Hi, we want a small wheeled line-following robot for the online shop, one that families and school clubs build themselves from pinned beams. Most of them already own beams on the common 8 mm grid, so ours must fit: 4.8 mm round holes with 6.2 x 0.8 counterbores, beams 7.8 thick, and cross holes 4.8 over arms 1.8 wide. Plan on 100,000 kits a year.

It should follow 20 mm black tape at 0.25 m/s, climb and crest a 10 degree ramp, turn on the spot in a 320 mm lane and stop for a 150 mm high box. Built up, keep it within 220 long, 185 wide, 115 high and 750 g. It needs two hours on a charge, over micro USB. Our lesson plans assume 7.3 V nominal, about 5 W running, and 0.18 N m at each driven wheel when stalled. It's used indoors at 5 to 35 °C, on floors with carpet fluff.

Returns worry me most. The packed units have to survive a 1 m parcel drop. Children will carry the robot by its nose or tail, so both must hold three times its weight, and they'll tug cables with 10 N. Static at the charging socket mustn't kill it (8 kV contact, IEC 61000-4-2). If one unit dies, the customer swaps just that one, with no tools or glue. The maker is a plastics moulder: one material per shot, and nobody loading inserts into moulds by hand.

The designer's answer:

## What the floor and the child ask of it

At the 750 g limit the robot weighs 7.4 N.

- **Ramp:** 7.4 × sin 10° = 1.3 N, or 0.018 N m at each of two 56 mm wheels. A dragging tail support adds 2 N × 0.3 friction × 0.028 / 2 = 0.008, so 0.026 N m in all.
- **Speed:** 0.25 m/s is 85 rpm on that wheel.
- **Stall:** 0.18 N m at the wheel, which the last gear, its shaft and the axle carry in full.
- **Carrying:** 3 × 7.4 = 22 N at the nose or the tail.

## Layout

| Choice | Taken | Loses, and why |
|---|---|---|
| Running gear | two driven wheels and a ball caster | Four driven wheels on the same 128 mm base scrub in a turn: 0.8 × 7.4 × 0.064 / 0.138 × 0.028 = 0.077 N m a side, twice the motor's running torque |
| Tail support | steel ball | A swivelling wheel with 10 mm trail shifts its contact by up to 20 mm when the robot reverses |
| Hub | low, between the motors | On top of them it rises 16 mm, and the distance sensor above it reaches 120 mm |
| Motor can | lengthwise, with a bevel stage | Crosswise beside the wheel, can, shaft and walls take about 35 mm against 24, which makes the robot 188 mm wide |
| Line sensing | three sensors, 24 mm apart | One sensor sees white on both sides of the tape and can't tell which way it left |
| Distance sensor | on two posts behind the nose | Pinned low to the front of the nose it makes the robot 232 mm long and hits every wall first |

The wheel axis lies 24 mm ahead of the hub's middle and the ball 128 mm behind the axis. I estimate the centre of mass 25 mm behind the axis, so the tyres carry four fifths of the weight. The tail is narrow and sweeps a radius of 140 mm.

The colour sensors look down from 16 mm. With the tape centred, its edge is 6 mm short of the outer windows. As the robot drifts, an outer sensor picks up the tape before the middle one loses it.

## Getting 0.18 N m from a small can

A 130-size brushed can gives 5.3 mN m stalled and 8,600 rpm free. Three stages, 10:30 bevel, 9:33 and 9:38 spur, make 46.4:1. At an assumed efficiency of 73 %:

| At each wheel | Needed | Given |
|---|---|---|
| Ramp torque | 0.026 N m | 0.034 N m at the running rating |
| Stall torque | 0.18 N m | 0.0053 × 46.4 × 0.73 = 0.18 N m |
| Speed | 85 rpm | 8,600 × (1 − 1/5.3) / 46.4 = 150 rpm at running torque |

A worm would save stages, but at some 40 % efficiency it gives only 0.10 N m.

The last mesh is the hardest worked. 0.18 N m on a 9.5 mm radius is 19 N, over 4.1 mm of 0.5 module tooth with a form factor of 0.25: about 37 MPa, against some 60 for acetal. The 4.75 mm cross axle sees about 20 MPa in shear. Acetal and nylon gears alternate, so no gear runs on its own material. The bevel wheel rests on a ring under its teeth, so their thrust can't rock it out of mesh.

The output shaft runs in two plain bearings with about 0.2 mm play. A magnet on it gives the wheel's angle to a board in the motor. A resettable fuse in each motor holds 0.35 A against 0.3 A running, and cuts off a stall within seconds.

## A frame held by pins and axles

Round pins are 4.88 in 4.8 holes, and their lips open in the far counterbore. I estimate 13 to 20 N to pull one out. Cross axles have 1.88 arms in 1.8 slots. The frame has no screws.

A rail under each motor and a bracket under each hub corner tie motors and hub together. They leave the battery and its two finger notches free.

The nose is one moulded tray on two crosswise pins a side. Built from beams on lengthwise pins and held level by the front one, it would put 22 × 77 / 3.7 = 460 N on two pins that hold some 26, so even the robot's own weight could pull that beam off. Crosswise pins are sheared instead: 22 × 73 / 16 + 22 / 4 = 106 N each, or 14 MPa on 7.5 mm² of acetal, against some 50. The tray's rims, 21.8 mm apart, take 22 × 81 / 2 / 21.8 = 41 N each. That bends them with at most 21 MPa, against some 40 for ABS.

## Pieces and how they are moulded

| Family | Material | Process and what it asks |
|---|---|---|
| Beams, blocks, connectors | ABS | Injection moulded, most parted at half height; 0.6° draft both ways; pockets between a beam's holes keep walls even |
| Pins, cross axles | acetal | Moulded lying in the parting; side cores form the pins' bores |
| Hub top | PC | Injection moulded; translucent, so the display shines through |
| Hub base, nose, battery case, motor and sensor shells | ABS | Injection moulded, parted at the rim; slides form holes in the sides |
| Buttons; battery lid, light grid, light baffles | PC and ABS; ABS | Injection moulded in two-plate moulds |
| Gears | acetal, PA6 | Three-plate moulds, gated on hub or web, away from the teeth |
| Output disc, caster socket | acetal | Injection moulded; both slide dry |
| Rims; tyres | ABS; TPE | Separate shots; the tyre stretches over a 43.2 mm flange and grips a 38 mm bed |
| Lenses, light rings | acrylic | Injection moulded in polished moulds |
| Cable clips | PP | Injection moulded; jaws meet to 0.8 mm, under the ribbon's 1.2 |
| Boards | FR4 | Reflowed |

At 100,000 kits a year moulds suit even the small pieces. Bought in are the can motors, gear pins, magnets, cells, transducers, sockets, switches, speaker, battery contacts, a pin header, insulating pads, screws, leads and the 18 mm ball.

## Power and ribbons

Two 7.4 mm cells give 7.3 V and 2,100 mAh, with 1.5 mm left in the case for swelling. Finger and thumb pinch a tab at each end to draw the pack. Its square feet stand on ledges, so a straight pull alone doesn't release it.

Six flat ribbons run to six keyed ports on the hub. At the unit, barbs behind the wall take a pull before the board's socket does. A clamp array behind the charging socket guards both data lines.

## Building and mending

The factory closes the hub, motors and sensors. The customer then:

1. pins the side beams, front cheeks and motors to the hub;
2. adds brackets and rails from below;
3. fits the colour sensors and the nose;
4. hangs the rear frame and tail, and adds clips, posts and distance sensor;
5. pushes on the wheels and plugs in the ribbons.

To change a motor, unplug it, take off the rail below it and pull the motor out sideways. The ball snaps out for cleaning.

## Check against the brief

| Target | Verdict |
|---|---|
| 8 mm grid | met: 4.8 mm holes with 6.2 × 0.8 counterbores, beams 7.8 thick, cross holes 4.8 over arms 1.8 wide |
| 220 × 185 × 115 mm | met: 200 × 166 × 104 |
| 750 g | to be weighed: estimated 530, at most 670 |
| 20 mm tape at 0.25 m/s | speed met by calculation, 150 rpm against 85; steering to be tested |
| 10° ramp | to be tested: torque suffices; the crest takes 64 × tan 5° = 5.6 of the 8.1 mm under the frame |
| 320 mm lane | met: 280 |
| Stop for a 150 mm box | to be tested; the sensor sits 92 mm up |
| Two hours | to be tested: 7.3 × 2.1 / 5 = 3.1 h |
| Micro USB, 7.3 V | met: a micro USB B socket charges the 7.3 V pack in place |
| 5 W | to be tested: motors 4.4 W and sensors 0.4 W leave 0.2 W for the hub, whose own draw has still to be summed |
| 0.18 N m stalled | to be tested: reached by calculation, with no margin; if it falls short, the can needs more stall torque |
| 5 to 35 °C, fluff | to be tested |
| 1 m parcel drop | to be tested |
| 22 N at the nose | to be tested: 14 MPa in its pins and 21 MPa in its rims, by calculation |
| 22 N at the tail | missed when the robot is held level: 22 × 75 / 20 = 83 N on the two upper pins, which hold an estimated 26. Hanging straight down, to be tested: the tail's four pin tips hold an estimated 52 N, but the caster's two only 26. A child who lifts the robot by its tail could drop it, so before release the rear frame with its tail must become one moulded piece on two crosswise pins a side, which the load shears instead of drawing out, and must have held 22 N. Its shape round the ribbons, and how it holds the caster, have still to be worked out. The model doesn't have this change yet: its tail still hangs on pins that the load draws out |
| 10 N cable tug | to be tested |
| 8 kV at the socket | to be tested, once the paths of its shell and 5 V line to ground are worked out |
| Swap without tools or glue | to be tested: no unit is screwed or glued to the frame, but whether fingers can part every joint isn't proven |
| One material per shot, no loaded inserts | met by every piece moulded here; the leads are bought with plugs already moulded on their ribbons |

Weak spots still open:

- The distance sensor may miss low objects. The buyer must be asked whether boxes under 150 mm matter.
- Its 280 mm lead has 1 mm to spare on its route, and must be made longer.
- A crooked pull on the tail peels its pins one by one, until the one-piece tail replaces them.
- The motor fuse sits close above the running current, and holds less when warm. Its rating must be worked out for a closed motor at 35 °C.

design.py (build123d, millimetres) builds the pieces and their assembly, and ends with product, the parts list, where each made piece names the folder of its shop programs. Its other words: bodies: what moves as one, the first standing still; joins: how the copies of a body hold; joints: a tree, each at 0 in the pose drawn; couples: gears, screws, belts and cables; rolls: how it runs on the floor; cables: drawn only; order: each copy with the way it comes from, and how far; show: about six seconds of the product at work; along: threaded on before the wire is fixed; yearly: how many are made in a year; spec: the ratings, loads, sizes and flows of such a product; drives: what moves each axis. Part 1 of 3:

FILE: design.py
"""Line-following robot of pinned beams: a hub, two angular motors, three colour sensors, a distance sensor and a ball caster."""

import math
from functools import cache

from build123d import *


M = 8                      # module
BEAM_W, BEAM_H = 7.4, 7.8  # section of a beam: across, and along its holes
HOLE = 4.8                 # pin hole, at its waist
RECESS, RECESS_DEEP = 6.2, 0.8
PIN, PIN_BORE, PIN_LONG = 4.88, 3, 7.85      # a friction pin is 0.08 tight in its hole
COLLAR, COLLAR_H = 6, 0.8
LIP, LIP_ARC, LIP_RAMP = 5.2, 60, 30         # a lip's back rises at 30 degrees: each half gives 0.23, at 1.9 % strain, and a pin pulls out at about 20 N
SLIT_W, SLIT_LONG = 1, 6.5
TIP_SLIT, PIN_WINDOW = 4.5, (13.5, 2.2)      # a long pin has a short slit for the lips at its tip, and crosswise a closed one (long, wide) for those in its middle
AXLE, ARM, AXLE_SHORT = 4.75, 1.88, 0.4      # cross axle: over the arms, arm, less than whole modules
CROSS_ARM = 1.8                              # the cross hole grips the arms by 0.08
CORE_RING, CORE_W, CORE_DEEP = 6.9, 5, 2.6    # the pockets between a beam's holes
CHEEK = 1.05
NOSE_WALL = 2
DRAFT = 0.6
LEAD_IN = 0.3
TAN_DRAFT = math.tan(math.radians(DRAFT))
BOTTOM, TOP = (Align.CENTER, Align.CENTER, Align.MIN), (Align.CENTER, Align.CENTER, Align.MAX)
X, Y, Z = Vector(1, 0, 0), Vector(0, 1, 0), Vector(0, 0, 1)
SIDES = (-1, 1)            # left, right

L_BEAM = [(0, 0), (3, 0), (3, 1)]                     # corners, in modules
WIDE_L_BEAM = [(0, 0), (4, 0), (4, 2)]
BENT_BEAM = [(0, 0), (6, 0), (8, 2), (8, 4)]
CLIP_LONG, CLIP_JAW, CLIP_ROOT, CLIP_MOUTH = 15.6, 1.7, 3.8, 0.8      # the mouth is narrower than a ribbon is thick
BALL, BALL_PLAY, SOCKET_D, SOCKET_MOUTH, SOCKET_DROP = 18, 0.3, 24, 17.4, 27
SOCKET_SLIT_W, SOCKET_SLIT_TOP = 1.8, 7      # two crossed slits part the cup into four fingers, up to so far above the ball's centre
TYRE_D, TYRE_W, TREAD, TYRE_SHOULDER = 56, 28, 2.8, 3
BEAD_GRIP = 0.6            # the tyre's beads are stretched by so much on the rim's bed
GROOVES, GROOVE_PITCH, GROOVE_W, GROOVE_DEEP, NOTCHES = 4, 5.4, 1, 0.9, 36
RIM_D, RIM_W, RIM_BED, RIM_WALL, RIM_FLANGE = 43.2, 26, 38, 1.6, 1.4
RIM_HUB, RIM_SPOKES, SPOKE_W = 17.8, 6, 1.4


def toward(at, z, x=None):
    """A place at a point, with its z (and x) along the given ways."""
    z = Vector(z)
    return Location(Plane(origin=at, z_dir=z, x_dir=x or (Y if abs(z.X) > 0.9 else X)))


def turned(points, arc=360):
    """A solid of revolution about Z from (radius, z) corners."""
    with BuildPart() as part:
        with BuildSketch(Plane.XZ):
            Polygon(*points, align=None)
        revolve(axis=Axis.Z, revolution_arc=arc)
    return part.part


def cone(d, start, end, draft=DRAFT):
    """A drafted round along Z, d across at start and narrower toward end."""
    r = d / 2 - abs(end - start) * math.tan(math.radians(draft))
    return turned([(0, start), (d / 2, start), (r, end), (0, end)])


def block(x0, x1, y0, y1, start, end, r=0, draft=DRAFT):
    """A drafted block along Z, of full size at start and narrower toward end."""
    with BuildPart() as part:
        with BuildSketch(Plane.XY.offset(start)):
            with Locations(((x0 + x1) / 2, (y0 + y1) / 2)):
                RectangleRounded(abs(x1 - x0), abs(y1 - y0), r) if r else Rectangle(abs(x1 - x0), abs(y1 - y0))
        extrude(amount=end - start, taper=draft)
    return part.part


def cross(over, arm):
    with BuildSketch() as sketch:
        Rectangle(over + 1, arm)
        Rectangle(arm, over + 1)
        Circle(over / 2, mode=Mode.INTERSECT)
    return sketch.sketch


@cache
def pin_hole():
    """The kit's round hole along Z, with a recess at each end for a pin's collar or lip."""
    step, end = BEAM_H / 2 - RECESS_DEEP, M / 2
    half = [(HOLE / 2 + step * TAN_DRAFT, step), (RECESS / 2, step), (RECESS / 2 + 0.02, end), (0, end)]
    return turned([(r, -z) for r, z in half[::-1]] + [(HOLE / 2, 0)] + half)


@cache
def wall_hole():
    """A pin hole in a housing, recessed only at its outer end (+Z); the lips open in the room behind it."""
    step, end = BEAM_H / 2 - RECESS_DEEP, M / 2
    return turned([(0, -step), (HOLE / 2, -step), (HOLE / 2 + 2 * step * TAN_DRAFT, step), (RECESS / 2, step), (RECESS / 2 + 0.02, end), (0, end)])


def lip_room(start, end):
    """A groove for a pin's lips in the wall behind a hole, which widens toward the mould's parting at end."""
    return cone(LIP + 0.2 + 2 * abs(end - start) * TAN_DRAFT, end, start)


@cache
def axle_hole(length=M):
    """The kit's cross hole along Z."""
    with BuildPart() as hole:
        flare = length * TAN_DRAFT
        loft([cross(HOLE, CROSS_ARM), Pos(0, 0, length / 2) * cross(HOLE + flare, CROSS_ARM + flare)], ruled=True)
        mirror(about=Plane.XY)
    return hole.part


@cache
def pin_end(modules=1):
    """One end of a friction pin, from its collar at z = 0: hollow, slit, with two lips behind each module, ramped both ways."""
    more = (modules - 1) * M
    tip, foot, nose = more + PIN_LONG, M / 2 + BEAM_H / 2 - RECESS_DEEP - PIN_LONG, HOLE / 2 - 0.1
    crest = foot + (LIP - PIN) / 2 / math.tan(math.radians(LIP_RAMP))
    with BuildPart() as end:
        add(turned([(0, 0), (COLLAR / 2, 0), (COLLAR / 2, COLLAR_H), (PIN / 2, COLLAR_H), (PIN / 2, tip - 0.2), (nose, tip), (0, tip)]))
        lip = turned([(2, foot), (PIN / 2, foot), (LIP / 2, crest), (LIP / 2, crest + 0.1), (PIN / 2 - 0.1, -0.1), (2, -0.1)], LIP_ARC)
        with Locations(*[Pos(0, 0, tip - k * M) * Rot(Z=90 * k) for k in range(modules)]):
            with PolarLocations(0, 2, start_angle=-LIP_ARC / 2):
                add(lip)
        with BuildSketch(Plane.XZ):
            with Locations((0, tip)):
                SlotOverall(2 * (TIP_SLIT if more else SLIT_LONG), SLIT_W, rotation=90)
        extrude(amount=M / 2, both=True, mode=Mode.SUBTRACT)
        if more:
            with BuildSketch(Plane.YZ):
                with Locations((0, PIN_LONG)):
                    SlotOverall(*PIN_WINDOW, rotation=90)
            extrude(amount=M / 2, both=True, mode=Mode.SUBTRACT)
        add(cone(PIN_BORE, tip, COLLAR_H), mode=Mode.SUBTRACT)
    return end.part


def axle_end(length):
    """A cross axle from z = 0, chamfered at its tip."""
    with BuildPart() as end:
        extrude(cross(AXLE, ARM), amount=length)
        add(turned([(0, 0), (AXLE, 0), (AXLE, length - 2 * LEAD_IN - AXLE / 2), (AXLE / 2 - 2 * LEAD_IN, length), (0, length)]), mode=Mode.INTERSECT)
    return end.part


def stations(corners):
    """The hole centres along a beam's corners; a slanted stretch has holes at its ends only."""
    found = [corners[0]]
    for (a, b), (c, d) in zip(corners, corners[1:]):
        steps = max(abs(c - a), abs(d - b)) if a == c or b == d else 1
        found += [(a + (c - a) * k / steps, b + (d - b) * k / steps) for k in range(1, steps + 1)]
    return [(a * M, b * M) for a, b in found]


def bar(corners):
    """The plain body of a beam along its corners, drafted both ways from its middle."""
    with BuildPart() as body:
        with BuildSketch() as outline:
            for (a, b), (c, d) in zip(corners, corners[1:]):
                with Locations(((a + c) * M / 2, (b + d) * M / 2)):
                    SlotCenterToCenter(math.hypot(c - a, d - b) * M, BEAM_W, rotation=math.degrees(math.atan2(d - b, c - a)))
        extrude(amount=BEAM_H / 2, taper=DRAFT)
        mirror(about=Plane.XY)
    return body.part


@cache
def beam_pocket(length):
    """The waisted pocket between two holes, in both faces."""
    with BuildPart() as pocket:
        add(block(-length / 2 + 1, length / 2 - 1, -CORE_W / 2, CORE_W / 2, M / 2, M / 2 - CORE_DEEP))
        with GridLocations(length, 0, 2, 1):
            add(cone(CORE_RING, 0, BEAM_H / 2 - RECESS_DEEP), mode=Mode.SUBTRACT)
        mirror(about=Plane.XY)
    return pocket.part


def beam(corners, keyed=()):
    """A beam with its holes along Z; keyed: which of them are cross holes."""
    holes = stations(corners)
    with BuildPart() as part:
        add(bar(corners))
        for (a, b), (c, d) in zip(holes, holes[1:]):
            with Locations(Pos((a + c) / 2, (b + d) / 2) * Rot(Z=math.degrees(math.atan2(d - b, c - a)))):
                add(beam_pocket(math.hypot(c - a, d - b)), mode=Mode.SUBTRACT)
        with Locations(*[p for k, p in enumerate(holes) if k not in keyed]):
            add(pin_hole(), mode=Mode.SUBTRACT)
        for k in keyed:
            with Locations(holes[k]):
                add([cone(CORE_RING + 0.2, 0, s * BEAM_H / 2) for s in SIDES])
                add(axle_hole(), mode=Mode.SUBTRACT)
    return part.part


def straight(holes):
    return [(-(holes // 2), 0), (holes // 2, 0)]


# ---------------------------------------------------------------- beams
def make_beam_3():
    return beam(straight(3))


def make_beam_5():
    return beam(straight(5))


def make_beam_7():
    return beam(straight(7))


def make_beam_9():
    return beam(straight(9))


def make_beam_11():
    return beam(straight(11))


def make_beam_13():
    return beam(straight(13))


def make_l_beam():
    return beam(L_BEAM, keyed=(0,))


def make_wide_l_beam():
    return beam(WIDE_L_BEAM)


def make_bent_beam():
    return beam(BENT_BEAM, keyed=(0, 9))


# ---------------------------------------------------------------- pins and axles, all along Z
def pin(modules):
    """A friction pin: one module below its collar, and so many above."""
    with BuildPart() as part:
        add(pin_end(modules))
        add(pin_end(), rotation=(0, 180, 0))
        Cylinder(PIN_BORE / 2 - 0.2, 2 * COLLAR_H, mode=Mode.SUBTRACT)
    return part.part


def spool():
    """A waisted round with two flanges, along Z."""
    r, waist, end, flange = BEAM_W / 2, 3.4, BEAM_H / 2, 1.3
    return turned([(0, -end), (r, -end), (r, flange - end), (waist, flange - end + 0.2), (waist, end - flange - 0.2), (r, end - flange), (r, end), (0, end)])


def axle(modules):
    with BuildPart() as part:
        add(axle_end((modules * M - AXLE_SHORT) / 2))
        mirror(about=Plane.XY)
    return part.part


def make_pin():
    return pin(1)


def make_long_pin():
    return pin(2)


def make_axle_pin():
    """One module of cross axle below the collar, and one of pin above."""
    with BuildPart() as part:
        add(pin_end())
        add(axle_end(M - AXLE_SHORT / 2), rotation=(0, 180, 0))
    return part.part


def make_stop_pin():
    """Two modules of pin above the collar, and below it a bush with a blind cross hole."""
    with BuildPart() as part:
        add(pin_end(2))
        with Locations((0, 0, -BEAM_H / 2)):
            add(spool())
        with Locations((0, 0, -1)):
            add(split(axle_hole(2 * M), Plane.XY, Keep.BOTTOM, mode=Mode.PRIVATE), mode=Mode.SUBTRACT)
    return part.part


def make_axle_2():
    return axle(2)


def make_axle_3():
    return axle(3)


def make_axle_4():
    return axle(4)


def make_axle_7():
    return axle(7)


# ---------------------------------------------------------------- connectors
def make_bush():
    with BuildPart() as bush:
        add(spool())
        add(axle_hole(), mode=Mode.SUBTRACT)
    return bush.part


def make_joiner():
    """A fluted sleeve along Z that joins two axles, with a window on +Y at their ends."""
    length = M + BEAM_H
    with BuildPart() as joiner:
        with BuildSketch():
            Circle(BEAM_W / 2)
            with PolarLocations(7.3, 4, start_angle=45):
                Circle(4.2, mode=Mode.SUBTRACT)
        extrude(amount=length / 2, both=True)
        add(axle_hole(2 * M), mode=Mode.SUBTRACT)
        with Locations((0, M / 2, 0)):
            Box(CROSS_ARM, M / 2, 1.6, mode=Mode.SUBTRACT)
    return joiner.part


def make_elbow():
    """An eye along Z, and a socket for an axle along X."""
    with BuildPart() as elbow:
        add(cone(BEAM_W, 0, BEAM_H / 2))
        mirror(about=Plane.XY)
        with BuildSketch(Plane.YZ.offset(1)):
            Circle(BEAM_W / 2 - 0.2)
        extrude(amount=M + BEAM_H / 2 - 1)
        add(pin_hole(), mode=Mode.SUBTRACT)
        with Locations(toward((M, 0, 0), X)):
            add(axle_hole(), mode=Mode.SUBTRACT)
    return elbow.part


def make_cross_block_2():
    """A cross hole along Z, and a round hole along Y one module on."""
    with BuildPart() as part:
        add(cone(BEAM_W, 0, BEAM_H / 2))
        add(block(0, M, -BEAM_W / 2, BEAM_W / 2, 0, BEAM_H / 2 - 0.4))
        mirror(about=Plane.XY)
        with Locations(toward((M, 0, 0), Y)):
            Cylinder(BEAM_W / 2, BEAM_H)
            add(pin_hole(), mode=Mode.SUBTRACT)
        add(axle_hole(), mode=Mode.SUBTRACT)
    return part.part


def make_cross_block_3():
    """Two cheeks, with a barrel and a cross hole along Z at each end, and a ring with a round hole along Y between them."""
    half = BEAM_H / 2
    with BuildPart() as part:
        with BuildSketch(Plane.XY.offset(half - CHEEK)):
            SlotCenterToCenter(2 * M, BEAM_W)
        extrude(amount=CHEEK, taper=DRAFT)
        mirror(about=Plane.XY)
        with GridLocations(2 * M, 0, 2, 1):
            Cylinder(CORE_RING / 2, BEAM_H - CHEEK)
        Box(2 * M, 2, BEAM_H - CHEEK)
        with Locations(toward((0, 0, 0), Y)):
            add([cone(BEAM_W + 0.1, 0, s * (BEAM_W / 2 - 0.05)) for s in SIDES])
            add(pin_hole(), mode=Mode.SUBTRACT)
        with GridLocations(2 * M, 0, 2, 1):
            add(axle_hole(), mode=Mode.SUBTRACT)
    return part.part


def make_cross_block_5():
    """Round holes along Z and Y in turn."""
    with BuildPart() as part:
        add(bar(straight(5)))
        with GridLocations(2 * M, 0, 3, 1):
            add(pin_hole(), mode=Mode.SUBTRACT)
        with Locations(*[toward((s * M, 0, 0), Y) for s in SIDES]):
            add(pin_hole(), mode=Mode.SUBTRACT)
    return part.part


def connector(corners, pins, across):
    """A bar with holes along Z at its corners, pins (place, way) moulded on, and round holes (place, way) across it."""
    with BuildPart() as part:
        add(bar(corners))
        for (a, b), way in pins:
            with Locations(toward(Vector(a * M, b * M) + way * M / 2, way, way.cross(Z))):
                Cylinder(COLLAR / 2, M / 2, align=TOP)
                add(pin_end())
        with Locations(*[(a * M, b * M) for a, b in corners]):
            add(pin_hole(), mode=Mode.SUBTRACT)
        with Locations(*[toward((a * M, b * M, 0), way) for (a, b), way in across]):
            add(pin_hole(), mode=Mode.SUBTRACT)
    return part.part


def make_h_connector():
    return connector(straight(3), [((a, 0), Y * s) for a in SIDES for s in SIDES], [((0, 0), Y)])


def make_twin_pin():
    return connector(straight(3), [((a, 0), Y) for a in SIDES], [((0, 0), Y)])


def make_bent_connector():
    """Two arms, each with two pins that point outward, and a sunk web between its eyes."""
    with BuildPart() as part:
        add(connector([(2, 0), (0, 0), (0, 2)], [((0, 0), -Y), ((2, 0), -Y), ((0, 0), -X), ((0, 2), -X)], []))
        with Locations(Pos(M, 0), Pos(0, M) * Rot(Z=90)):
            add(beam_pocket(2 * M), mode=Mode.SUBTRACT)
    return part.part


def make_corner_connector():
    """Three holes, each square to the others: along Y at the corner, along Z one module out in X, along X one module up."""
    r = BEAM_W / 2
    corner, foot, head = toward((0, 0, 0), Y), Pos(M, 0, 0), toward((0, 0, M), X)
    with BuildPart() as part:
        with Locations(foot):
            add(cone(BEAM_W, 0, BEAM_H / 2))
        add(block(0, M, 0.1 - r, r - 0.1, 0, r - 0.1))
        mirror(about=Plane.XY)
        add(block(-BEAM_H / 2, BEAM_H / 2, -r - 0.12, r + 0.12, 0, M))
        with Locations(corner):
            Cylinder(r, BEAM_H)
        with Locations(head):
            Cylinder(r, BEAM_H - 0.2)
        with Locations(corner, foot, head):
            add(pin_hole(), mode=Mode.SUBTRACT)
    return part.part


def end_bar():
    """A bar along X with a round hole along Y at each end."""
    with BuildPart() as part:
        with BuildSketch(Plane.XZ):
            SlotCenterToCenter(2 * M, BEAM_H)
        extrude(amount=M, both=True)
        add(block(-2 * M, 2 * M, -BEAM_H / 2, BEAM_H / 2, 0, M), mode=Mode.INTERSECT)
        mirror(about=Plane.XY)
        with Locations(*[toward((s * M, 0, 0), Y) for s in SIDES]):
            add(pin_hole(), mode=Mode.SUBTRACT)
    return part.part


def make_tail_block():
    """Three by three modules: five holes along Z in a cross, and holes along Y in the corners."""
    with BuildPart() as part:
        with GridLocations(0, 2 * M, 1, 2):
            add(end_bar())
        add([block(-M - BEAM_W / 2, M + BEAM_W / 2, -M / 2 - 0.3, M / 2 + 0.3, 0, s * (BEAM_H / 2 - 0.1)) for s in SIDES])
        with Locations((0, 0), *PolarLocations(M, 4).locations):
            add(pin_hole(), mode=Mode.SUBTRACT)
        with GridLocations(2 * M, M + 1, 2, 2):
            add([block(-3.2, 3.2, -0.6, 0.6, s * M / 2, 0) for s in SIDES], mode=Mode.SUBTRACT)     # windows in which the pins' lips open
        with PolarLocations(M / 2, 2, start_angle=90):
            add(beam_pocket(M), mode=Mode.SUBTRACT)
    return part.part


def make_nose():
    """A tray, open behind, with a lug at each end that two pins hold crosswise; a slot from the front keeps each lug's walls even."""
    wide, high, back = 3 * M + BEAM_H / 2, M + BEAM_H / 2, BEAM_H / 2
    with BuildPart() as nose:
        add(softened(block(-wide, wide, -high, high, -back, back, r=1), -1, 0.5))
        add(block(NOSE_WALL - wide, wide - NOSE_WALL, NOSE_WALL - high, high - NOSE_WALL, -back, back - NOSE_WALL), mode=Mode.SUBTRACT)
        for s in SIDES:
            add(block(s * (3 * M - BEAM_H / 2 + RECESS_DEEP + 0.01), s * (wide - 0.1), -BEAM_H / 2, high - 0.1, back - NOSE_WALL + 0.5, -M - BEAM_W / 2, r=1))
            add(block(s * (3 * M - 1.4), s * (wide - NOSE_WALL), NOSE_WALL - BEAM_H / 2, high - NOSE_WALL, M / 2, -CORE_DEEP, r=1), mode=Mode.SUBTRACT)
            with Locations(*[toward((s * 3 * M, y, -M), X * s) for y in (0, M)]):
                add(wall_hole(), mode=Mode.SUBTRACT)
    return nose.part


def make_clip():
    """A cross hole along Z, and two jaws between which ribbons pass along Y."""
    r, half = BEAM_W / 2, BEAM_H / 2
    tip, gap = CLIP_LONG - r, half - CLIP_JAW
    with BuildPart() as clip:
        with BuildSketch() as outline:
            Circle(r)
            Rectangle(tip, BEAM_W, align=(Align.MIN, Align.CENTER))
            fillet(outline.vertices().group_by(Axis.X)[-1], 1.5)
        extrude(amount=half, taper=DRAFT)
        add(block(CLIP_ROOT, tip - 1.2, 1.2 - r, r - 1.2, half, half - 0.6, r=0.5), mode=Mode.SUBTRACT)
        with BuildSketch(Plane.XZ):
            Polygon((CLIP_ROOT - 0.6, 0), (tip + 1, 0), (tip + 1, gap), (tip - 0.5, CLIP_MOUTH / 2), (tip - 0.9, CLIP_MOUTH / 2), (tip - 0.9, gap), (CLIP_ROOT - 0.6, gap), align=None)
        extrude(amount=M, both=True, mode=Mode.SUBTRACT)
        mirror(about=Plane.XY)
        add(axle_hole(), mode=Mode.SUBTRACT)
    return clip.part


def make_socket():
    """The caster: a three-module bar at the origin, a neck, and below it a slit cup that snaps over the ball."""
    seat, cup = (BALL + BALL_PLAY) / 2, SOCKET_D / 2
    mouth = -SOCKET_DROP - math.sqrt(seat ** 2 - (SOCKET_MOUTH / 2) ** 2)
    with BuildPart() as socket:
        with BuildSketch(Plane.XZ):
            with BuildLine():
                shoulder = CenterArc((0, -SOCKET_DROP), cup, 0, 72)
                Polyline(shoulder @ 1, (BEAM_W / 2, -2), (0, -2), (0, mouth - 1), (cup - 1, mouth - 1), shoulder @ 0)
            make_face()
        revolve(axis=Axis.Z)
        add(end_bar())
        with BuildSketch(Plane.XZ):
            Polygon((-M / 2 - 0.6, -2), (-M, M - SOCKET_DROP), (M, M - SOCKET_DROP), (M / 2 + 0.6, -2), align=None)
        extrude(amount=1, both=True)
        with Locations((0, 0, -SOCKET_DROP)):
            Sphere(seat, mode=Mode.SUBTRACT)
        add(turned([(0, mouth + 1), (SOCKET_MOUTH / 2, mouth + 1), (SOCKET_MOUTH / 2, mouth), (seat + 0.2, mouth - 1), (0, mouth - 1)]), mode=Mode.SUBTRACT)
        with Locations(*[Rot(Z=s * 45) for s in SIDES]):
            add(block(-SOCKET_SLIT_W / 2, SOCKET_SLIT_W / 2, -SOCKET_D, SOCKET_D, mouth - 1, SOCKET_SLIT_TOP - SOCKET_DROP), mode=Mode.SUBTRACT)
        add(turned([(0, M / 2), (RECESS / 2, M / 2), (RECESS / 2, BEAM_H / 2 - RECESS_DEEP), (HOLE / 2, BEAM_H / 2 - RECESS_DEEP), (HOLE / 2 - 0.2, -15.5), (0, -15.5)]), mode=Mode.SUBTRACT)
    return socket.part


# ---------------------------------------------------------------- wheel, along Z
def make_rim():
    """A flanged barrel, six spokes, and a hub with a cross hole ringed by six pin holes."""
    bed, bore, half = RIM_BED / 2, RIM_BED / 2 - RIM_WALL, RIM_W / 2
    with BuildPart() as rim:
        add(turned([(bore - 0.1, 0), (bed, 0), (bed, half - RIM_FLANGE - 0.1), (RIM_D / 2, half - RIM_FLANGE), (RIM_D / 2, half), (bore + 0.8, half), (bore + 0.2, half - 1)]))
        add(cone(BEAM_W + 1.6, 0, BEAM_H / 2))
        with PolarLocations(M, RIM_SPOKES):
            add(cone(BEAM_W + 1, 0, BEAM_H / 2))
        with PolarLocations(0, RIM_SPOKES):
            add(block(M, bore + 0.5, -SPOKE_W / 2, SPOKE_W / 2, 0, BEAM_H / 2 - 0.5))
        Cylinder(M, 0.8, align=BOTTOM)
        add(cone(BEAM_W, 0, RIM_HUB / 2))
        mirror(about=Plane.XY)
        with PolarLocations(M, RIM_SPOKES):
            add(pin_hole(), mode=Mode.SUBTRACT)
        add(axle_hole(RIM_HUB + 1), mode=Mode.SUBTRACT)
    return rim.part


def make_tyre():
    """A hollow tyre whose beads sit on the rim's bed, inside its flanges."""
    r, half, bed = TYRE_D / 2, TYRE_W / 2, RIM_BED / 2 - BEAD_GRIP
    flange, inner = RIM_W / 2 - RIM_FLANGE - 0.1, TYRE_W / 2 - TREAD
    with BuildPart() as tyre:
        with BuildSketch(Plane.XZ) as section:
            Polygon((r, 0), (r, half), (RIM_D / 2 + 0.8, half), (RIM_D / 2 + 0.1, half - 0.8), (RIM_D / 2 + 0.1, flange), (bed, flange), (bed, flange - 2.2),
                    (RIM_D / 2 + 1, flange - 2.2), (RIM_D / 2 + 2.4, inner - 0.3), (r - TREAD - 0.6, inner - 0.3), (r - TREAD, inner - 1.2), (r - TREAD, 0), align=None)
            fillet(section.vertices().group_by(Axis.X)[-1].sort_by(Axis.Y)[-1], TYRE_SHOULDER)
            with Locations(*[(r, (k + 0.5) * GROOVE_PITCH) for k in range(GROOVES // 2)]):
                Polygon((0.1, -GROOVE_W / 2), (0.1, GROOVE_W / 2), (-GROOVE_DEEP, GROOVE_W / 3), (-GROOVE_DEEP, -GROOVE_W / 3), align=None, mode=Mode.SUBTRACT)
        revolve(axis=Axis.Z)
        with Locations((0, 0, half - 2)):
            with PolarLocations(r, NOTCHES):
                Box(0.6, 0.7, 5, mode=Mode.SUBTRACT)
        mirror(about=Plane.XY)
    return tyre.part


# ---------------------------------------------------------------- screws for plastics
SMALL_SCREW, SMALL_PILOT, SMALL_CLEAR = (1.7, 6, 3.2, 1.4), 1.35, 1.9     # thread, length, head, head's height
HUB_SCREW, HUB_PILOT, HUB_CLEAR = (2.2, 9.5, 4.2, 1.8), 1.9, 2.5            # its bosses are polycarbonate, which takes a wider pilot
RIBBON_CORES, CORE_D = 6, 1.2
RIBBON_SLOT = (RIBBON_CORES * CORE_D + 0.4, CORE_D + 0.4)
MOTOR_LEAD, COLOUR_LEAD, SONAR_LEAD = 250, 270, 280      # free lengths; the longest ways as laid take 239, 266 and 279
# A lead's inner end is pushed in through a window of the closed unit, into a socket on its board
LEAD_W, LEAD_H, LEAD_FLANGE, LEAD_BARB = 8, 3, 0.8, 0.5
LEAD_NOSE, LEAD_KEY, LEAD_SOCKET = (7.6, 2.6, 3.5), (1.2, 0.5), (8.8, 4, 5)      # wide, high, long
LEAD_WINDOW = (LEAD_W + 0.2, LEAD_H + 0.2)


def screw(d, length, head, high):
    """A pan head screw with a cross recess; its shank points to -Z."""
    with BuildPart() as part:
        add(turned([(0, -length), (0.1 * d, -length), (d / 2, 0.8 * d - length), (d / 2, 0), (head / 2, 0), (head / 2, 0.6 * high), (head / 3, high), (0, high)]))
        with BuildSketch(Plane.XY.offset(high)):
            add(cross(head / 2, 0.4))
        extrude(amount=-high / 2, mode=Mode.SUBTRACT)
    return part.part


def make_small_screw():
    return screw(*SMALL_SCREW)


def make_hub_screw():
    return screw(*HUB_SCREW)


def plate(corners, thick, holes=(), r=0.6):
    """A bare circuit board from its corners and (x, y, diameter) of its holes."""
    with BuildPart() as board:
        with BuildSketch() as outline:
            Polygon(*corners, align=None)
            fillet(outline.vertices(), r)
            for x, y, d in holes:
                with Locations((x, y)):
                    Circle(d / 2, mode=Mode.SUBTRACT)
        extrude(amount=thick)
    return board.part


def lead_end(reach, wall):
    """Bought, moulded on its ribbon: a keyed plug that is also the grommet. Its flange lies on the unit's wall at z = 0 and takes a push,
    its barbs snap behind the wall and take a pull. reach: from there to the socket's back. The key is on +Y, and core 1 on -X."""
    wide, high, long = LEAD_NOSE
    tip = reach - LEAD_SOCKET[2] + long - 0.1
    with BuildPart() as end:
        Box(LEAD_W + 2 * LEAD_FLANGE, LEAD_H + 2 * LEAD_FLANGE, LEAD_FLANGE, align=TOP)
        Box(LEAD_W, LEAD_H, tip - long, align=BOTTOM)
        Box(wide, high, tip, align=BOTTOM)
        chamfer(end.edges().group_by(Axis.Z)[-1], LEAD_IN)
        with BuildSketch(Plane.YZ):
            Polygon((-LEAD_H / 2 - LEAD_BARB, wall + 0.05), (LEAD_H / 2 + LEAD_BARB, wall + 0.05), (LEAD_H / 2, wall + 1.5), (-LEAD_H / 2, wall + 1.5), align=None)
        extrude(amount=LEAD_W / 2 - 1, both=True)
        with Locations((0, high / 2, tip)):
            Box(LEAD_KEY[0] + 0.2, 2 * LEAD_KEY[1] + 0.2, long, align=TOP, mode=Mode.SUBTRACT)
        Box(*RIBBON_SLOT, 4, mode=Mode.SUBTRACT)
    return end.part


def make_lead_socket():
    """Bought: a keyed six-way board socket; its back is at the origin and its mouth faces -Z."""
    wide, high, long = LEAD_NOSE
    with BuildPart() as socket:
        Box(*LEAD_SOCKET, align=TOP)
        with BuildSketch(Plane.XY.offset(-LEAD_SOCKET[2])):
            Rectangle(wide - 0.04, high - 0.04)
            with Locations((0, high / 2)):
                Rectangle(LEAD_KEY[0], 2 * LEAD_KEY[1], mode=Mode.SUBTRACT)
        extrude(amount=long, mode=Mode.SUBTRACT)
    return socket.part


def oblong(x, y):
    return [(-x, -y), (x, -y), (x, y), (-x, y)]


def softened(solid, end, r):
    """The solid with the edges round its top (end = -1) or bottom (end = 0) rounded."""
    return solid.fillet(r, solid.edges().group_by(Axis.Z)[end])


# ---------------------------------------------------------------- angular motor
# Its own frame: Z is the output axis, from the face that lies on the hub
MOTOR_FRONT, MOTOR_REAR, MOTOR_HALF, MOTOR_TOP, MOTOR_WALL = 11.9, -59.9, 11.9, 23.9, 1.2
MOTOR_FLOOR, MOTOR_SEAM, MOTOR_SPLIT = 1.2, 3, -19
MOUNT_Z, MOUNT_LOW, REAR_MOUNT = 20, 16.3, -7 * M     # pin holes along Y
HEAD_SCREWS = [(8.5, s * 8.5) for s in SIDES]
BODY_SCREWS = [(-28.6, s * 8.3) for s in SIDES]
SCREW_SEAT = 1.7
CAN_D, CAN_FLAT, CAN_LONG, CAN_NOSE, CAN_SHAFT = 20, 15, 25, 1.6, 1.5     # 130-size can motor
CAN_X, CAN_Z = -31.6, MOTOR_FLOOR + CAN_FLAT / 2
MODULE, PRESSURE, SHIFT, BACKLASH = 0.5, 20, 0.35, 0.1
PINION_T, BEVEL_T, SMALL_T, IDLER_T, OUTPUT_T = 10, 30, 9, 33, 38
RATIO = BEVEL_T / PINION_T * IDLER_T / SMALL_T * OUTPUT_T / SMALL_T       # 46.4
FREE_RPM, RUNNING, STALLED, EFFICIENCY = 8600, 0.001, 0.0053, 0.73     # the can motor's speed and torques (N m); what three stages leave
IDLER_X = -MODULE * (SMALL_T + OUTPUT_T) / 2
BEVEL_X = IDLER_X - MODULE * (SMALL_T + IDLER_T) / 2
BEVEL_FACE = 0.7           # the teeth run in to this part of the cone's length
BEVEL_Z = (4.4, 11)        # underside, top of its pinion
IDLER_Z = (7.9, 10.4, 15.4)
OUTPUT_Z = (11.2, 15.6)
GEAR_PIN, GEAR_BORE, BEVEL_PIN_LONG, IDLER_PIN_LONG, PIN_FOOT = 1.5, 1.6, 10, 18, 1.2
THRUST_RING = (10.8, 12.8)     # the bevel wheel lies on a ring under its teeth, so that their thrust can't rock it
GATE_D, GATE_WELL, GATE_SUNK = 0.6, 1, 0.12      # gears are pin-gated on hub or web; on a face that bears, the scar lies in a well
PINION_GATES, OUTPUT_GATES = [(s * 1.4, 0) for s in SIDES], [(0, s * 3) for s in SIDES]
DISC_D, DISC_Z, JOURNAL, BEARING_Z, SHAFT_PLAY = 23.6, 28.1, 7.6, 19.2, 0.2
MAGNET_D, MAGNET_H, MAGNET_Z = 9, 3, 16
KEY_D, KEY_FLATS, KEY_FIT = 5.6, 4.2, 0.06
STUB, STUB_END, SLEEVE, SLEEVE_END, SLEEVE_BEARING = 3.6, 4.4, 5.7, 3.2, 7
AXLE_FLOOR = 20
THIN_BOARD, ENCODER_Z, ENCODER_REAR, ENCODER_BOSS = 0.8, 16.3, -44, 3.6
ENCODER_SCREWS = [(-16.5, s * 3.9) for s in SIDES]
ENCODER_SIDE = [(ENCODER_REAR, 7.2), (-37, 7.2), (-37, 6), (-13, 6), (-13, 4.6), (-4.8, 4.6)]
ENCODER_EDGE = [(x, -y) for x, y in ENCODER_SIDE] + ENCODER_SIDE[::-1]
ENCODER_HOLES = [(IDLER_X, 0, ENCODER_BOSS + 0.2), *[(x, y, SMALL_CLEAR) for x, y in ENCODER_SCREWS]]
MOTOR_CABLE_Z, TERMINAL_BACK, TERMINAL_Y, INSULATOR = ENCODER_Z + THIN_BOARD + LEAD_SOCKET[1] / 2, 19.2, 4.8, (13, 12, 0.1)
MOTOR_WINDOW = MOTOR_REAR + 0.15      # the rear wall's outside, at the lead's window
LONG_REACH = 20.6
ENCODER_SOCKET = MOTOR_WINDOW + LONG_REACH
WINDING_PADS = [(ENCODER_REAR + 2.2, s * 5.8) for s in SIDES]


def flank(teeth, shift, addendum=1):
    """Half an involute tooth as (radius, angle from its middle), from root to tip."""
    pitch, angle = MODULE * teeth / 2, math.radians(PRESSURE)
    base, root, tip = pitch * math.cos(angle), pitch - MODULE * (1.25 - shift), pitch + MODULE * (addendum + shift)
    half = (MODULE * (math.pi / 2 + 2 * shift * math.tan(angle)) - BACKLASH / 2) / (2 * pitch) + math.tan(angle) - angle
    start = max(base, root + 0.05)
    radii = [start + (tip - start) * k / 3 for k in range(4)]
    points = [(r, half - math.tan(math.acos(base / r)) + math.acos(base / r)) for r in radii]
    return [(root, points[0][1] + 0.04 / root)] + points


def gear(teeth, shift, phase=0.0):
    """The outline of a spur gear; a tooth points along X, turned by phase pitches."""
    side = flank(teeth, shift, 0.9 if shift > 0 else 1)
    with BuildSketch() as outline:
        with BuildLine():
            for k in range(teeth):
                turn, after = (2 * math.pi * (k + phase + n) / teeth for n in (0, 1))
                up, down = ([(r * math.cos(turn + s * a), r * math.sin(turn + s * a)) for r, a in side] for s in SIDES)
                for points in (up, down):
                    Line(*points[:2])
                    ThreePointArc(points[1], points[3], points[4])
                Line(up[-1], down[-1])
                Line(down[0], (side[0][0] * math.cos(after - side[0][1]), side[0][0] * math.sin(after - side[0][1])))
        make_face()
    return outline.sketch


def bevel_teeth(teeth, mate, shift, phase):
    """Straight bevel teeth round Z, below the cone's apex at the origin."""
    lean = math.atan2(teeth, mate)
    slant, virtual = MODULE * math.hypot(teeth, mate) / 2, teeth / math.cos(lean)
    back = Plane(origin=(slant * math.sin(lean), 0, -slant * math.cos(lean)), x_dir=(math.cos(lean), 0, math.sin(lean)), z_dir=(-math.sin(lean), 0, math.cos(lean)))
    side = flank(virtual, shift, 0.85)
    side = [(side[0][0] - 0.3, side[0][1])] + side
    points = [back.from_local_coords((r * math.cos(a) - MODULE * virtual / 2, s * r * math.sin(a))) for s in SIDES for r, a in side[::-s]]
    with BuildPart() as tooth:
        loft([Face(Wire.make_polygon([p * f for p in points])) for f in (1.1, BEVEL_FACE)], ruled=True)
    return [Rot(Z=360 * (k + phase) / teeth) * tooth.part for k in range(teeth)]


def make_pinion():
    """The rotor's bevel pinion; the cone's apex is the origin."""
    heel = -MODULE * BEVEL_T / 2
    with BuildPart() as pinion:
        add(turned([(0, heel - 1), (2.3, heel - 1), (1.5, heel * BEVEL_FACE - 0.15), (1.5, heel / 2), (0, heel / 2)]))
        add(bevel_teeth(PINION_T, BEVEL_T, 0.3, 0))
        split(bisect_by=Plane.XY.offset(heel), keep=Keep.TOP)
        Cylinder((CAN_SHAFT - 0.015) / 2, 4 * M, mode=Mode.SUBTRACT)
        with Locations(*[(x, y, heel) for x, y in PINION_GATES]):
            Cylinder(GATE_WELL / 2, 2 * GATE_SUNK, mode=Mode.SUBTRACT)
    return pinion.part


def make_bevel_gear():
    """A bevel wheel with a spur pinion; the cone's apex is the origin."""
    r, heel, (low, high) = MODULE * BEVEL_T / 2, -MODULE * PINION_T / 2, (z - CAN_Z for z in BEVEL_Z)
    root = heel - MODULE * 1.55
    with BuildPart() as wheel:
        add(turned([(0, low), (r + 1, low), (r + 1, root * (r + 1) / (r - 0.25)), (r * BEVEL_FACE - 0.4, root * BEVEL_FACE + 0.05), (r * BEVEL_FACE - 0.7, heel - 0.2), (0, heel - 0.2)]))
        add(bevel_teeth(BEVEL_T, PINION_T, -0.3, 0.5))
        Cylinder(r + 0.05, 2 * M, mode=Mode.INTERSECT)
        extrude(Pos(0, 0, low) * gear(SMALL_T, SHIFT), amount=high - low)
        Cylinder(GEAR_BORE / 2, 2 * M, mode=Mode.SUBTRACT)
    return wheel.part


def make_idler_gear():
    low, step, high = IDLER_Z
    with BuildPart() as wheel:
        extrude(gear(IDLER_T, -SHIFT), amount=step - low)
        extrude(gear(SMALL_T, SHIFT), amount=high - low)
        add(turned([(3.4, step - low), (3.6, 1.4), (6, 1.4), (6.2, step - low)]), mode=Mode.SUBTRACT)
        Cylinder(GEAR_BORE / 2, 2 * M, mode=Mode.SUBTRACT)
    return wheel.part


def double_d(d, flats):
    with BuildSketch() as sketch:
        Circle(d / 2)
        Rectangle(2 * d, flats, mode=Mode.INTERSECT)
    return sketch.sketch


def flats(more, end):
    """The output shaft's keyed stretch, from the magnet down."""
    with BuildPart() as part:
        add(cone(KEY_D + more, MAGNET_Z, end))
        add(block(-KEY_D, KEY_D, -(KEY_FLATS + more) / 2, (KEY_FLATS + more) / 2, MAGNET_Z, end), mode=Mode.INTERSECT)
    return part.part


def make_output_gear():
    """Keyed on the output shaft's flats. Its sleeve runs in the base, and is screwed to the shaft's end."""
    low, high = OUTPUT_Z
    with BuildPart() as wheel:
        extrude(Pos(0, 0, low) * gear(OUTPUT_T, -SHIFT, 0.5), amount=high - low)
        add([turned([(4.4, face), (4.6, face - s * 1.4), (7, face - s * 1.4), (7.2, face)]) for s, face in zip(SIDES, OUTPUT_Z)], mode=Mode.SUBTRACT)
        add([cone(MAGNET_D - 1, high, MAGNET_Z), cone(SLEEVE, low, SLEEVE_END)])
        add([flats(KEY_FIT, low + 0.6), cone(STUB + KEY_FIT, low + 0.8, STUB_END)], mode=Mode.SUBTRACT)
        Cylinder(SMALL_CLEAR / 2, 2 * M, mode=Mode.SUBTRACT)
        with Locations(*[(x, y, MAGNET_Z) for x, y in OUTPUT_GATES]):
            Cylinder(GATE_WELL / 2, 2 * GATE_SUNK, mode=Mode.SUBTRACT)
    return wheel.part


def make_disc():
    """The output disc with its shaft: a journal, two flats for magnet and gear, and a stub with the hole for the screw that holds both on."""
    back, face = DISC_Z - BEAM_H / 2, DISC_Z + BEAM_H / 2
    with BuildPart() as disc:
        add([cone(DISC_D, DISC_Z, end) for end in (back, face)])
        add(cone(JOURNAL, back, MAGNET_Z + MAGNET_H))
        extrude(Pos(0, 0, MAGNET_Z + MAGNET_H) * double_d(KEY_D, KEY_FLATS), amount=-MAGNET_H)
        add(flats(0, OUTPUT_Z[0] + 0.8))
        add(cone(STUB, OUTPUT_Z[0] + 0.8, STUB_END))
        chamfer(disc.edges().group_by(Axis.Z)[0], LEAD_IN)
        with BuildSketch(Plane.XY.offset(back)):
            with PolarLocations(7.2, 4, start_angle=45):
                SlotOverall(6.6, 4)
        extrude(amount=BEAM_H - 1.4, taper=1, mode=Mode.SUBTRACT)
        with Locations((0, 0, DISC_Z)):
            with PolarLocations(M, 4):
                add(pin_hole(), mode=Mode.SUBTRACT)
        flare = 2 * (face - AXLE_FLOOR) * TAN_DRAFT
        loft([Pos(0, 0, AXLE_FLOOR) * cross(HOLE, CROSS_ARM), Pos(0, 0, face) * cross(HOLE + flare, CROSS_ARM + flare)], ruled=True, mode=Mode.SUBTRACT)
        add([cone(2.2, AXLE_FLOOR, OUTPUT_Z[0] + 2.5), cone(SMALL_PILOT + 0.05, STUB_END, STUB_END + 5.6)], mode=Mode.SUBTRACT)
    return disc.part


def motor_room(rear, front, wall=MOTOR_WALL):
    """The room under a motor cover."""
    return block(rear, front, wall - MOTOR_HALF, MOTOR_HALF - wall, MOTOR_SEAM, MOTOR_TOP - wall, r=3 - wall)


def screw_post(x, y):
    """A post that hangs from a motor cover's roof, tied to the side wall."""
    with BuildPart() as post:
        with Locations((x, y)):
            add(cone(3.9, MOTOR_TOP - 0.5, MOTOR_SEAM))
        add(block(x - 0.7, x + 0.7, y, math.copysign(MOTOR_HALF - 0.5, y), MOTOR_TOP - 0.5, MOTOR_SEAM))
        with Locations((x, y)):
            add(cone(SMALL_PILOT + 0.05, MOTOR_SEAM, MOTOR_SEAM + 6), mode=Mode.SUBTRACT)
    return post.part


def mount_bosses(x):
    return [block(x - 3.6, x + 3.6, s * (M - BEAM_H / 2 + RECESS_DEEP + 0.01), s * (MOTOR_HALF - 0.5), MOTOR_TOP - 0.5, MOUNT_LOW) for s in SIDES]


def mount_holes(x):
    return [toward((x, s * M, MOUNT_Z), Y * s) for s in SIDES]


def make_motor_base():
    """A tray with the can's cradle, the seats of the gear pins, the bevel wheel's thrust ring, and the inner bearing of the output shaft."""
    inner = MOTOR_HALF - MOTOR_WALL
    with BuildPart() as base:
        add(block(MOTOR_REAR, MOTOR_FRONT, -MOTOR_HALF, MOTOR_HALF, MOTOR_SEAM, 0.1, r=3))
        add(block(MOTOR_REAR + MOTOR_WALL, MOTOR_FRONT - MOTOR_WALL, -inner, inner, MOTOR_SEAM, MOTOR_FLOOR, r=1.8), mode=Mode.SUBTRACT)
        for x0, x1 in ((-56, -48), (-43, -33), (-24, 4)):      # lips that locate the covers
            add([block(x0, x1, s * (inner - 1.1), s * (inner - 0.1), MOTOR_FLOOR, MOTOR_SEAM + 1.2) for s in SIDES])
            add([block(x0, x1, s * (inner - 0.5), s * (inner + 0.5), MOTOR_FLOOR, MOTOR_SEAM) for s in SIDES])
        add(block(-46.2, -44.8, 0.2 - inner, inner - 0.2, MOTOR_FLOOR, 6))
        add(block(CAN_X + 0.05, CAN_X + 1.35, -5, 5, MOTOR_FLOOR, CAN_Z))
        with Locations(toward((CAN_X, 0, CAN_Z), X)):
            extrude(toward((CAN_X, 0, CAN_Z), X) * double_d(CAN_D + 0.04, CAN_FLAT), amount=-CAN_LONG, mode=Mode.SUBTRACT)
            Cylinder(3.05, 4, mode=Mode.SUBTRACT)
        with Locations(*HEAD_SCREWS, *BODY_SCREWS):
            add(cone(5.4, MOTOR_FLOOR, MOTOR_SEAM))
            add(cone(SMALL_SCREW[2] + 0.3, 0, SCREW_SEAT), mode=Mode.SUBTRACT)
            Cylinder(SMALL_CLEAR / 2, M, mode=Mode.SUBTRACT)
        with Locations((BEVEL_X, 0, 0)):
            add(cone(THRUST_RING[1], MOTOR_FLOOR, BEVEL_Z[0]))
            add(cone(THRUST_RING[0], BEVEL_Z[0], MOTOR_FLOOR), mode=Mode.SUBTRACT)
        for x, top in ((BEVEL_X, BEVEL_Z[0] - 0.1), (IDLER_X, IDLER_Z[0] - 0.1)):
            with Locations((x, 0, 0)):
                add(cone(4.2, MOTOR_FLOOR, top))
            with Locations((x, 0, PIN_FOOT)):
                Cylinder((GEAR_PIN - 0.01) / 2, M, align=BOTTOM, mode=Mode.SUBTRACT)
        add(cone(SLEEVE + 2.8, MOTOR_FLOOR, SLEEVE_BEARING))
        add(cone(SLEEVE + SHAFT_PLAY - 0.1, SLEEVE_BEARING, MOTOR_FLOOR), mode=Mode.SUBTRACT)
    return base.part


def make_gear_housing():
    """The motor's head: the outer bearing, two pin holes above and two below, and the seats of idler pin and encoder board."""
    roof, board = MOTOR_TOP - 0.5, ENCODER_Z + THIN_BOARD
    with BuildPart() as housing:
        add(softened(block(MOTOR_SPLIT - M, MOTOR_FRONT, -MOTOR_HALF, MOTOR_HALF, MOTOR_SEAM, MOTOR_TOP, r=3), -1, 0.5))
        add(motor_room(MOTOR_SPLIT - 2 * M, MOTOR_FRONT - MOTOR_WALL), mode=Mode.SUBTRACT)
        add(block(MOTOR_SPLIT, 2 * M, -2 * M, 2 * M, MOTOR_SEAM, 4 * M), mode=Mode.INTERSECT)
        add([boss & motor_room(MOTOR_SPLIT, MOTOR_FRONT - MOTOR_WALL / 2, MOTOR_WALL / 2) for boss in mount_bosses(-M) + mount_bosses(M)])
        add([screw_post(x, y) for x, y in HEAD_SCREWS])
        add(cone(JOURNAL + 2.6, roof, BEARING_Z))
        add(cone(JOURNAL + SHAFT_PLAY, MOTOR_TOP, BEARING_Z - 0.1), mode=Mode.SUBTRACT)
        with Locations((IDLER_X, 0)):
            add(cone(ENCODER_BOSS + 0.1, roof, IDLER_Z[2] + 0.2))
            add(cone(GEAR_PIN + 0.1, IDLER_Z[2], PIN_FOOT + IDLER_PIN_LONG + 0.3), mode=Mode.SUBTRACT)
        with Locations(*ENCODER_SCREWS):
            add(cone(3.7, roof, board))
            add(cone(SMALL_PILOT + 0.05, board, board + 5.8), mode=Mode.SUBTRACT)
        with Locations(*mount_holes(-M), *mount_holes(M)):
            add(wall_hole(), mode=Mode.SUBTRACT)
    return housing.part


def cover_body(wall):
    """The motor cover's outside (wall = 0) or a room in it, rounded behind about the rear pin holes."""
    r = MOTOR_TOP - MOUNT_Z - wall
    with BuildPart() as body:
        add(motor_room(MOTOR_REAR + wall, MOTOR_SPLIT + M + 2 * wall, wall))
        with BuildSketch(Plane.XZ) as side:
            Polygon((MOTOR_REAR + wall + 0.15, MOTOR_SEAM + 14.3), (MOTOR_REAR + wall + 0.25, MOTOR_TOP - wall + 0.02), (REAR_MOUNT + 2, MOTOR_TOP - wall + 0.02),
                    (REAR_MOUNT + 2, 4 * M), (MOTOR_REAR - M, 4 * M), (MOTOR_REAR - M, MOTOR_SEAM + 14.3), align=None)
            fillet(side.vertices().sort_by_distance((MOTOR_REAR, MOTOR_TOP, 0))[0], r - 0.6)
        extrude(amount=2 * M, both=True, mode=Mode.SUBTRACT)
    return body.part


def make_motor_cover():
    """The motor's body: it holds the can down, and has the rear pin holes and the lead's window."""
    with BuildPart() as cover:
        add(cover_body(0))
        add(cover_body(MOTOR_WALL), mode=Mode.SUBTRACT)
        add(block(MOTOR_REAR - M, MOTOR_SPLIT, -2 * M, 2 * M, MOTOR_SEAM, 4 * M), mode=Mode.INTERSECT)
        add([boss & cover_body(MOTOR_WALL / 2) for boss in mount_bosses(REAR_MOUNT)])
        add([screw_post(x, y) for x, y in BODY_SCREWS])
        add([block(CAN_X - 4, CAN_X - 2.8, s * 6.2, s * (MOTOR_HALF - 0.5), MOTOR_TOP - 0.5, CAN_Z + CAN_FLAT / 2) for s in SIDES])
        with Locations(*mount_holes(REAR_MOUNT)):
            add(wall_hole(), mode=Mode.SUBTRACT)
        with Locations((MOTOR_REAR, 0, MOTOR_CABLE_Z)):
            Box(5, *LEAD_WINDOW, mode=Mode.SUBTRACT)
    return cover.part


def make_can():
    """Bought: the can of the brushed motor, its shaft along Z from the front face; two solder tags stand on its plastic end cap."""
    with BuildPart() as can:
        extrude(double_d(CAN_D, CAN_FLAT), amount=-CAN_LONG)
        Cylinder(3, CAN_NOSE, align=BOTTOM)
        with Locations((0, 0, -CAN_LONG)):
            Cylinder(5, 2, align=TOP)
        with Locations(*[(s * TERMINAL_Y, CAN_FLAT / 2 + 0.3, -TERMINAL_BACK) for s in SIDES]):
            Box(1.2, 1, 1.4, align=TOP)
        Cylinder(CAN_SHAFT / 2 + 0.02, 2 * CAN_LONG, mode=Mode.SUBTRACT)
    return can.part


def knurl(d):
    """Ten fine ribs round a pin, which cut into the plastic that it is pressed into."""
    with BuildPart() as ribs:
        Cylinder(d / 2 - 0.05, 2.5, align=BOTTOM)
        with PolarLocations(d / 2 - 0.02, 10):
            Box(0.1, 0.12, 2.5, align=BOTTOM)
    return ribs.part


def make_rotor():
    """Bought, with the can: its shaft, knurled where the pinion sits."""
    with BuildPart() as rotor:
        with Locations((0, 0, 0.1 - CAN_LONG)):
            Cylinder(CAN_SHAFT / 2, CAN_LONG + 5.4, align=BOTTOM)
        with Locations((0, 0, 2.4)):
            add(knurl(CAN_SHAFT))
    return rotor.part


def dowel(length):
    with BuildPart() as part:
        Cylinder(GEAR_PIN / 2, length, align=BOTTOM)
        chamfer(part.edges().filter_by(GeomType.CIRCLE), 0.15)
    return part.part


def make_bevel_pin():
    """Bought: it stands free above the gear, so its foot is knurled."""
    with BuildPart() as part:
        add(dowel(BEVEL_PIN_LONG))
        with Locations((0, 0, 0.4)):
            add(knurl(GEAR_PIN))
    return part.part


def make_magnet():
    """Bought: a ring magnetised across its diameter, keyed by two flats."""
    with BuildPart() as ring:
        Cylinder(MAGNET_D / 2, MAGNET_H, align=BOTTOM)
        extrude(double_d(KEY_D + KEY_FIT, KEY_FLATS + KEY_FIT), amount=MAGNET_H, mode=Mode.SUBTRACT)
    return ring.part


def make_insulator():
    """Bought: a pad that keeps the encoder board's underside off the steel can."""
    with BuildPart() as pad:
        Box(*INSULATOR, align=BOTTOM)
    return pad.part


def make_encoder_board():
    return plate(ENCODER_EDGE, THIN_BOARD, ENCODER_HOLES)


# ---------------------------------------------------------------- colour sensor
# Its own frame: the origin is the middle of its back
CUBE_HALF, CUBE_SEAM, CUBE_FACE, CUBE_WALL, CUBE_R = 11.9, 14, 24, 1.5, 2
COLOUR_BOARD_Z, COLOUR_BOARD_HALF, COLOUR_CABLE = 15, 10.2, M
WINDOW, LENS_FLANGE, BAFFLE_BORE = 16, 18, 5.6
LENS_SEAT = CUBE_FACE - CUBE_WALL
CUBE_BACK = 0.1
SHORT_REACH = COLOUR_BOARD_Z - CUBE_BACK


def cube(end, inset=0):
    half = CUBE_HALF - inset
    return block(-half, half, -half, half, CUBE_SEAM, end, r=max(CUBE_R - inset, 0.6))

def make_colour_back():
    with BuildPart() as back:
        add(softened(cube(CUBE_BACK), 0, 0.5))
        add(cube(CUBE_BACK + CUBE_WALL, CUBE_WALL), mode=Mode.SUBTRACT)
        with GridLocations(2 * M, 0, 2, 1):
            add(cone(BEAM_W - 0.2, 1, M / 2 + BEAM_H / 2 - RECESS_DEEP))
        with PolarLocations(0, 4):       # ribs that enter the front and hold the board down
            add(block(8.6, CUBE_HALF - 0.6, 7.4, 8.7, 1, CUBE_SEAM))
            add(block(8.8, CUBE_HALF - CUBE_WALL - 0.1, 7.55, 8.55, CUBE_SEAM, COLOUR_BOARD_Z))
        with Locations(*[toward((s * M, 0, M / 2), -Z) for s in SIDES]):
            add(wall_hole(), mode=Mode.SUBTRACT)
        with GridLocations(2 * M, 0, 2, 1):
            add(lip_room(M / 2 + BEAM_H / 2 - RECESS_DEEP, CUBE_SEAM), mode=Mode.SUBTRACT)
        with Locations((0, COLOUR_CABLE, 0)):
            Box(*LEAD_WINDOW, 4, mode=Mode.SUBTRACT)
    return back.part


def make_colour_front():
    with BuildPart() as front:
        add(softened(cube(CUBE_FACE), -1, 1))
        add(cube(LENS_SEAT, CUBE_WALL), mode=Mode.SUBTRACT)
        with PolarLocations(0, 4):       # ribs that the board lies on
            add(block(8.6, CUBE_HALF - 0.6, 7.4, 8.6, LENS_SEAT + 0.3, COLOUR_BOARD_Z + THIN_BOARD))
        Cylinder(WINDOW / 2, 4 * CUBE_FACE, mode=Mode.SUBTRACT)
    return front.part


def make_lens():
    """A flanged window; its boss centres the baffle. The origin is the flange's seat."""
    with BuildPart() as lens:
        add(turned([(0, CUBE_WALL - 0.1), (WINDOW / 2 - 0.3, CUBE_WALL - 0.1), (WINDOW / 2 - 0.1, 0), (LENS_FLANGE / 2, 0), (LENS_FLANGE / 2 - 0.1, -1),
                    (BAFFLE_BORE / 2 - 0.1, -1), (BAFFLE_BORE / 2 - 0.3, -1.8), (0, -1.8)]))
    return lens.part


def make_baffle():
    """A black tube that keeps the LEDs' own light off the detector, and holds the lens on its seat."""
    with BuildPart() as baffle:
        high = LENS_SEAT - 1 - COLOUR_BOARD_Z - THIN_BOARD
        add(cone(BAFFLE_BORE + 2.4, 0, high))
        add(cone(BAFFLE_BORE + 0.12, 0, high), mode=Mode.SUBTRACT)
    return baffle.part


def make_colour_board():
    return plate(oblong(COLOUR_BOARD_HALF, COLOUR_BOARD_HALF), THIN_BOARD, r=1)


# ---------------------------------------------------------------- distance sensor
# Its own frame: the origin is the middle of its back, it looks along Z, and Y is up
SONAR_W, SONAR_H, SONAR_SEAM, SONAR_FACE, SONAR_WALL = 55.8, 23.8, 16, 31.9, 1.6
SONAR_EAR, SONAR_BULGE, SONAR_SEAT, SONAR_CABLE = 3 * M, 10.6, 9.6, -3.6
EYE_X, EYE_D, EYE_FLANGE, TRANSDUCER_D, TRANSDUCER_H = 12, 18, 19.4, 12.6, 9.5
SONAR_BACK, SONAR_GROOVE = 0.6, 1.1
SONAR_BOARD_Z, SONAR_BOARD = SONAR_BACK + LONG_REACH, 1
RING_SEAT = SONAR_FACE - SONAR_WALL - SONAR_BOARD_Z - SONAR_BOARD - 0.2
SONAR_BOARD_SCREWS = [(0, s * 7.4) for s in SIDES]
SONAR_BOARD_EDGE = oblong(21.5, 10)


def sonar(end, inset=0):
    return block(inset - SONAR_W / 2, SONAR_W / 2 - inset, inset - SONAR_H / 2, SONAR_H / 2 - inset, SONAR_SEAM, end, r=0.6)


def sonar_bulge(inset=0):
    """The round-edged middle of the sensor's back; a groove parts it from each ear."""
    wide, high = SONAR_EAR - BEAM_H / 2 - SONAR_GROOVE - inset, SONAR_BULGE - inset
    body = block(-wide, wide, -high, high, M + 2, SONAR_BACK + inset)
    return body.fillet(4 - inset, body.edges().group_by(Axis.Z)[0].filter_by(Axis.X))


def ear_lip_rooms():
    """The side holes run through the ears into the grooves, which widen there for the pins' lips."""
    step = SONAR_EAR - BEAM_H / 2 + RECESS_DEEP + 0.1
    return [block(a * (SONAR_EAR - 4.5), a * step, b * (M - RECESS / 2), b * 2 * M, 0, M - 0.8) for a in SIDES for b in SIDES]


def make_sonar_back():
    """A collar, a bulge, and two ears of three modules with a pin hole behind and two at the side."""
    with BuildPart() as back:
        add(sonar(M))
        add(sonar_bulge())
        for s in SIDES:
            ear = block(s * (SONAR_EAR - BEAM_H / 2), s * (SONAR_W / 2 - 0.1), 0.1 - SONAR_H / 2, SONAR_H / 2 - 0.1, M, 0.1)
            add(ear.fillet(3.6, ear.edges().group_by(Axis.Z)[0].filter_by(Axis.X)))
        add([sonar(M + SONAR_WALL, SONAR_WALL), sonar_bulge(SONAR_WALL)], mode=Mode.SUBTRACT)
        for s in SIDES:
            add(block(s * (SONAR_EAR - 3.7), s * (SONAR_W / 2 - 0.5), -4.3, 4.3, M + 1, SONAR_SEAT + SONAR_WALL))
            add(block(s * (SONAR_EAR - 5.6), s * (SONAR_EAR - 3.2), -4.5, 4.5, M - 1.6, SONAR_SEAT + SONAR_WALL))
            with Locations((s * SONAR_EAR, 0, 0)):
                add(turned([(0, 0), (RECESS / 2, 0), (RECESS / 2, 0.1 + RECESS_DEEP), (HOLE / 2 + 0.07, 0.1 + RECESS_DEEP), (HOLE / 2, M), (0, M)]), mode=Mode.SUBTRACT)
                Cylinder(SMALL_CLEAR / 2, 4 * M, mode=Mode.SUBTRACT)
            with Locations(toward((s * SONAR_W / 2, 0, (M - 0.9 + SONAR_SEAT) / 2), X * -s)):      # a window for the pin's lips and the screw's head
                add(block(-RECESS / 2, RECESS / 2, -(SONAR_SEAT - M + 0.9) / 2 - 0.04, (SONAR_SEAT - M + 0.9) / 2 + 0.04, 0, 7), mode=Mode.SUBTRACT)
            with Locations(*[toward((s * SONAR_EAR, y * M, M / 2), X * s) for y in SIDES]):
                add(wall_hole(), mode=Mode.SUBTRACT)
        add(ear_lip_rooms(), mode=Mode.SUBTRACT)
        with Locations((0, SONAR_CABLE, 0)):
            Box(*LEAD_WINDOW, M, mode=Mode.SUBTRACT)
    return back.part


def make_sonar_front():
    roof = SONAR_FACE - 0.5
    with BuildPart() as front:
        add(softened(sonar(SONAR_FACE), -1, 0.3))
        add(sonar(SONAR_FACE - SONAR_WALL, SONAR_WALL), mode=Mode.SUBTRACT)
        for x, y, end in [(s * SONAR_EAR, 0, SONAR_SEAT + SONAR_WALL) for s in SIDES] + [(x, y, SONAR_BOARD_Z + SONAR_BOARD) for x, y in SONAR_BOARD_SCREWS]:
            with Locations((x, y)):
                add(cone(3.8, roof, end))
                add(cone(SMALL_PILOT + 0.05, end, end + 6.5), mode=Mode.SUBTRACT)
        for s in SIDES:       # the long posts' ties, and ribs that enter the back and locate it
            add(block(s * SONAR_EAR, s * (SONAR_W / 2 - 0.6), -1.8, 1.8, roof, SONAR_SEAM + 2))
            for y in SIDES:
                add(block(s * 22.6, s * 23.9, y * 8.6, y * (SONAR_H / 2 - 0.6), roof, SONAR_SEAM))
                add(block(s * 22.75, s * 23.75, y * 8.8, y * (SONAR_H / 2 - SONAR_WALL - 0.1), SONAR_SEAM, SONAR_SEAM - 1.5))
        with GridLocations(2 * EYE_X, 0, 2, 1):
            Cylinder(EYE_D / 2, 4 * SONAR_FACE, mode=Mode.SUBTRACT)
    return front.part
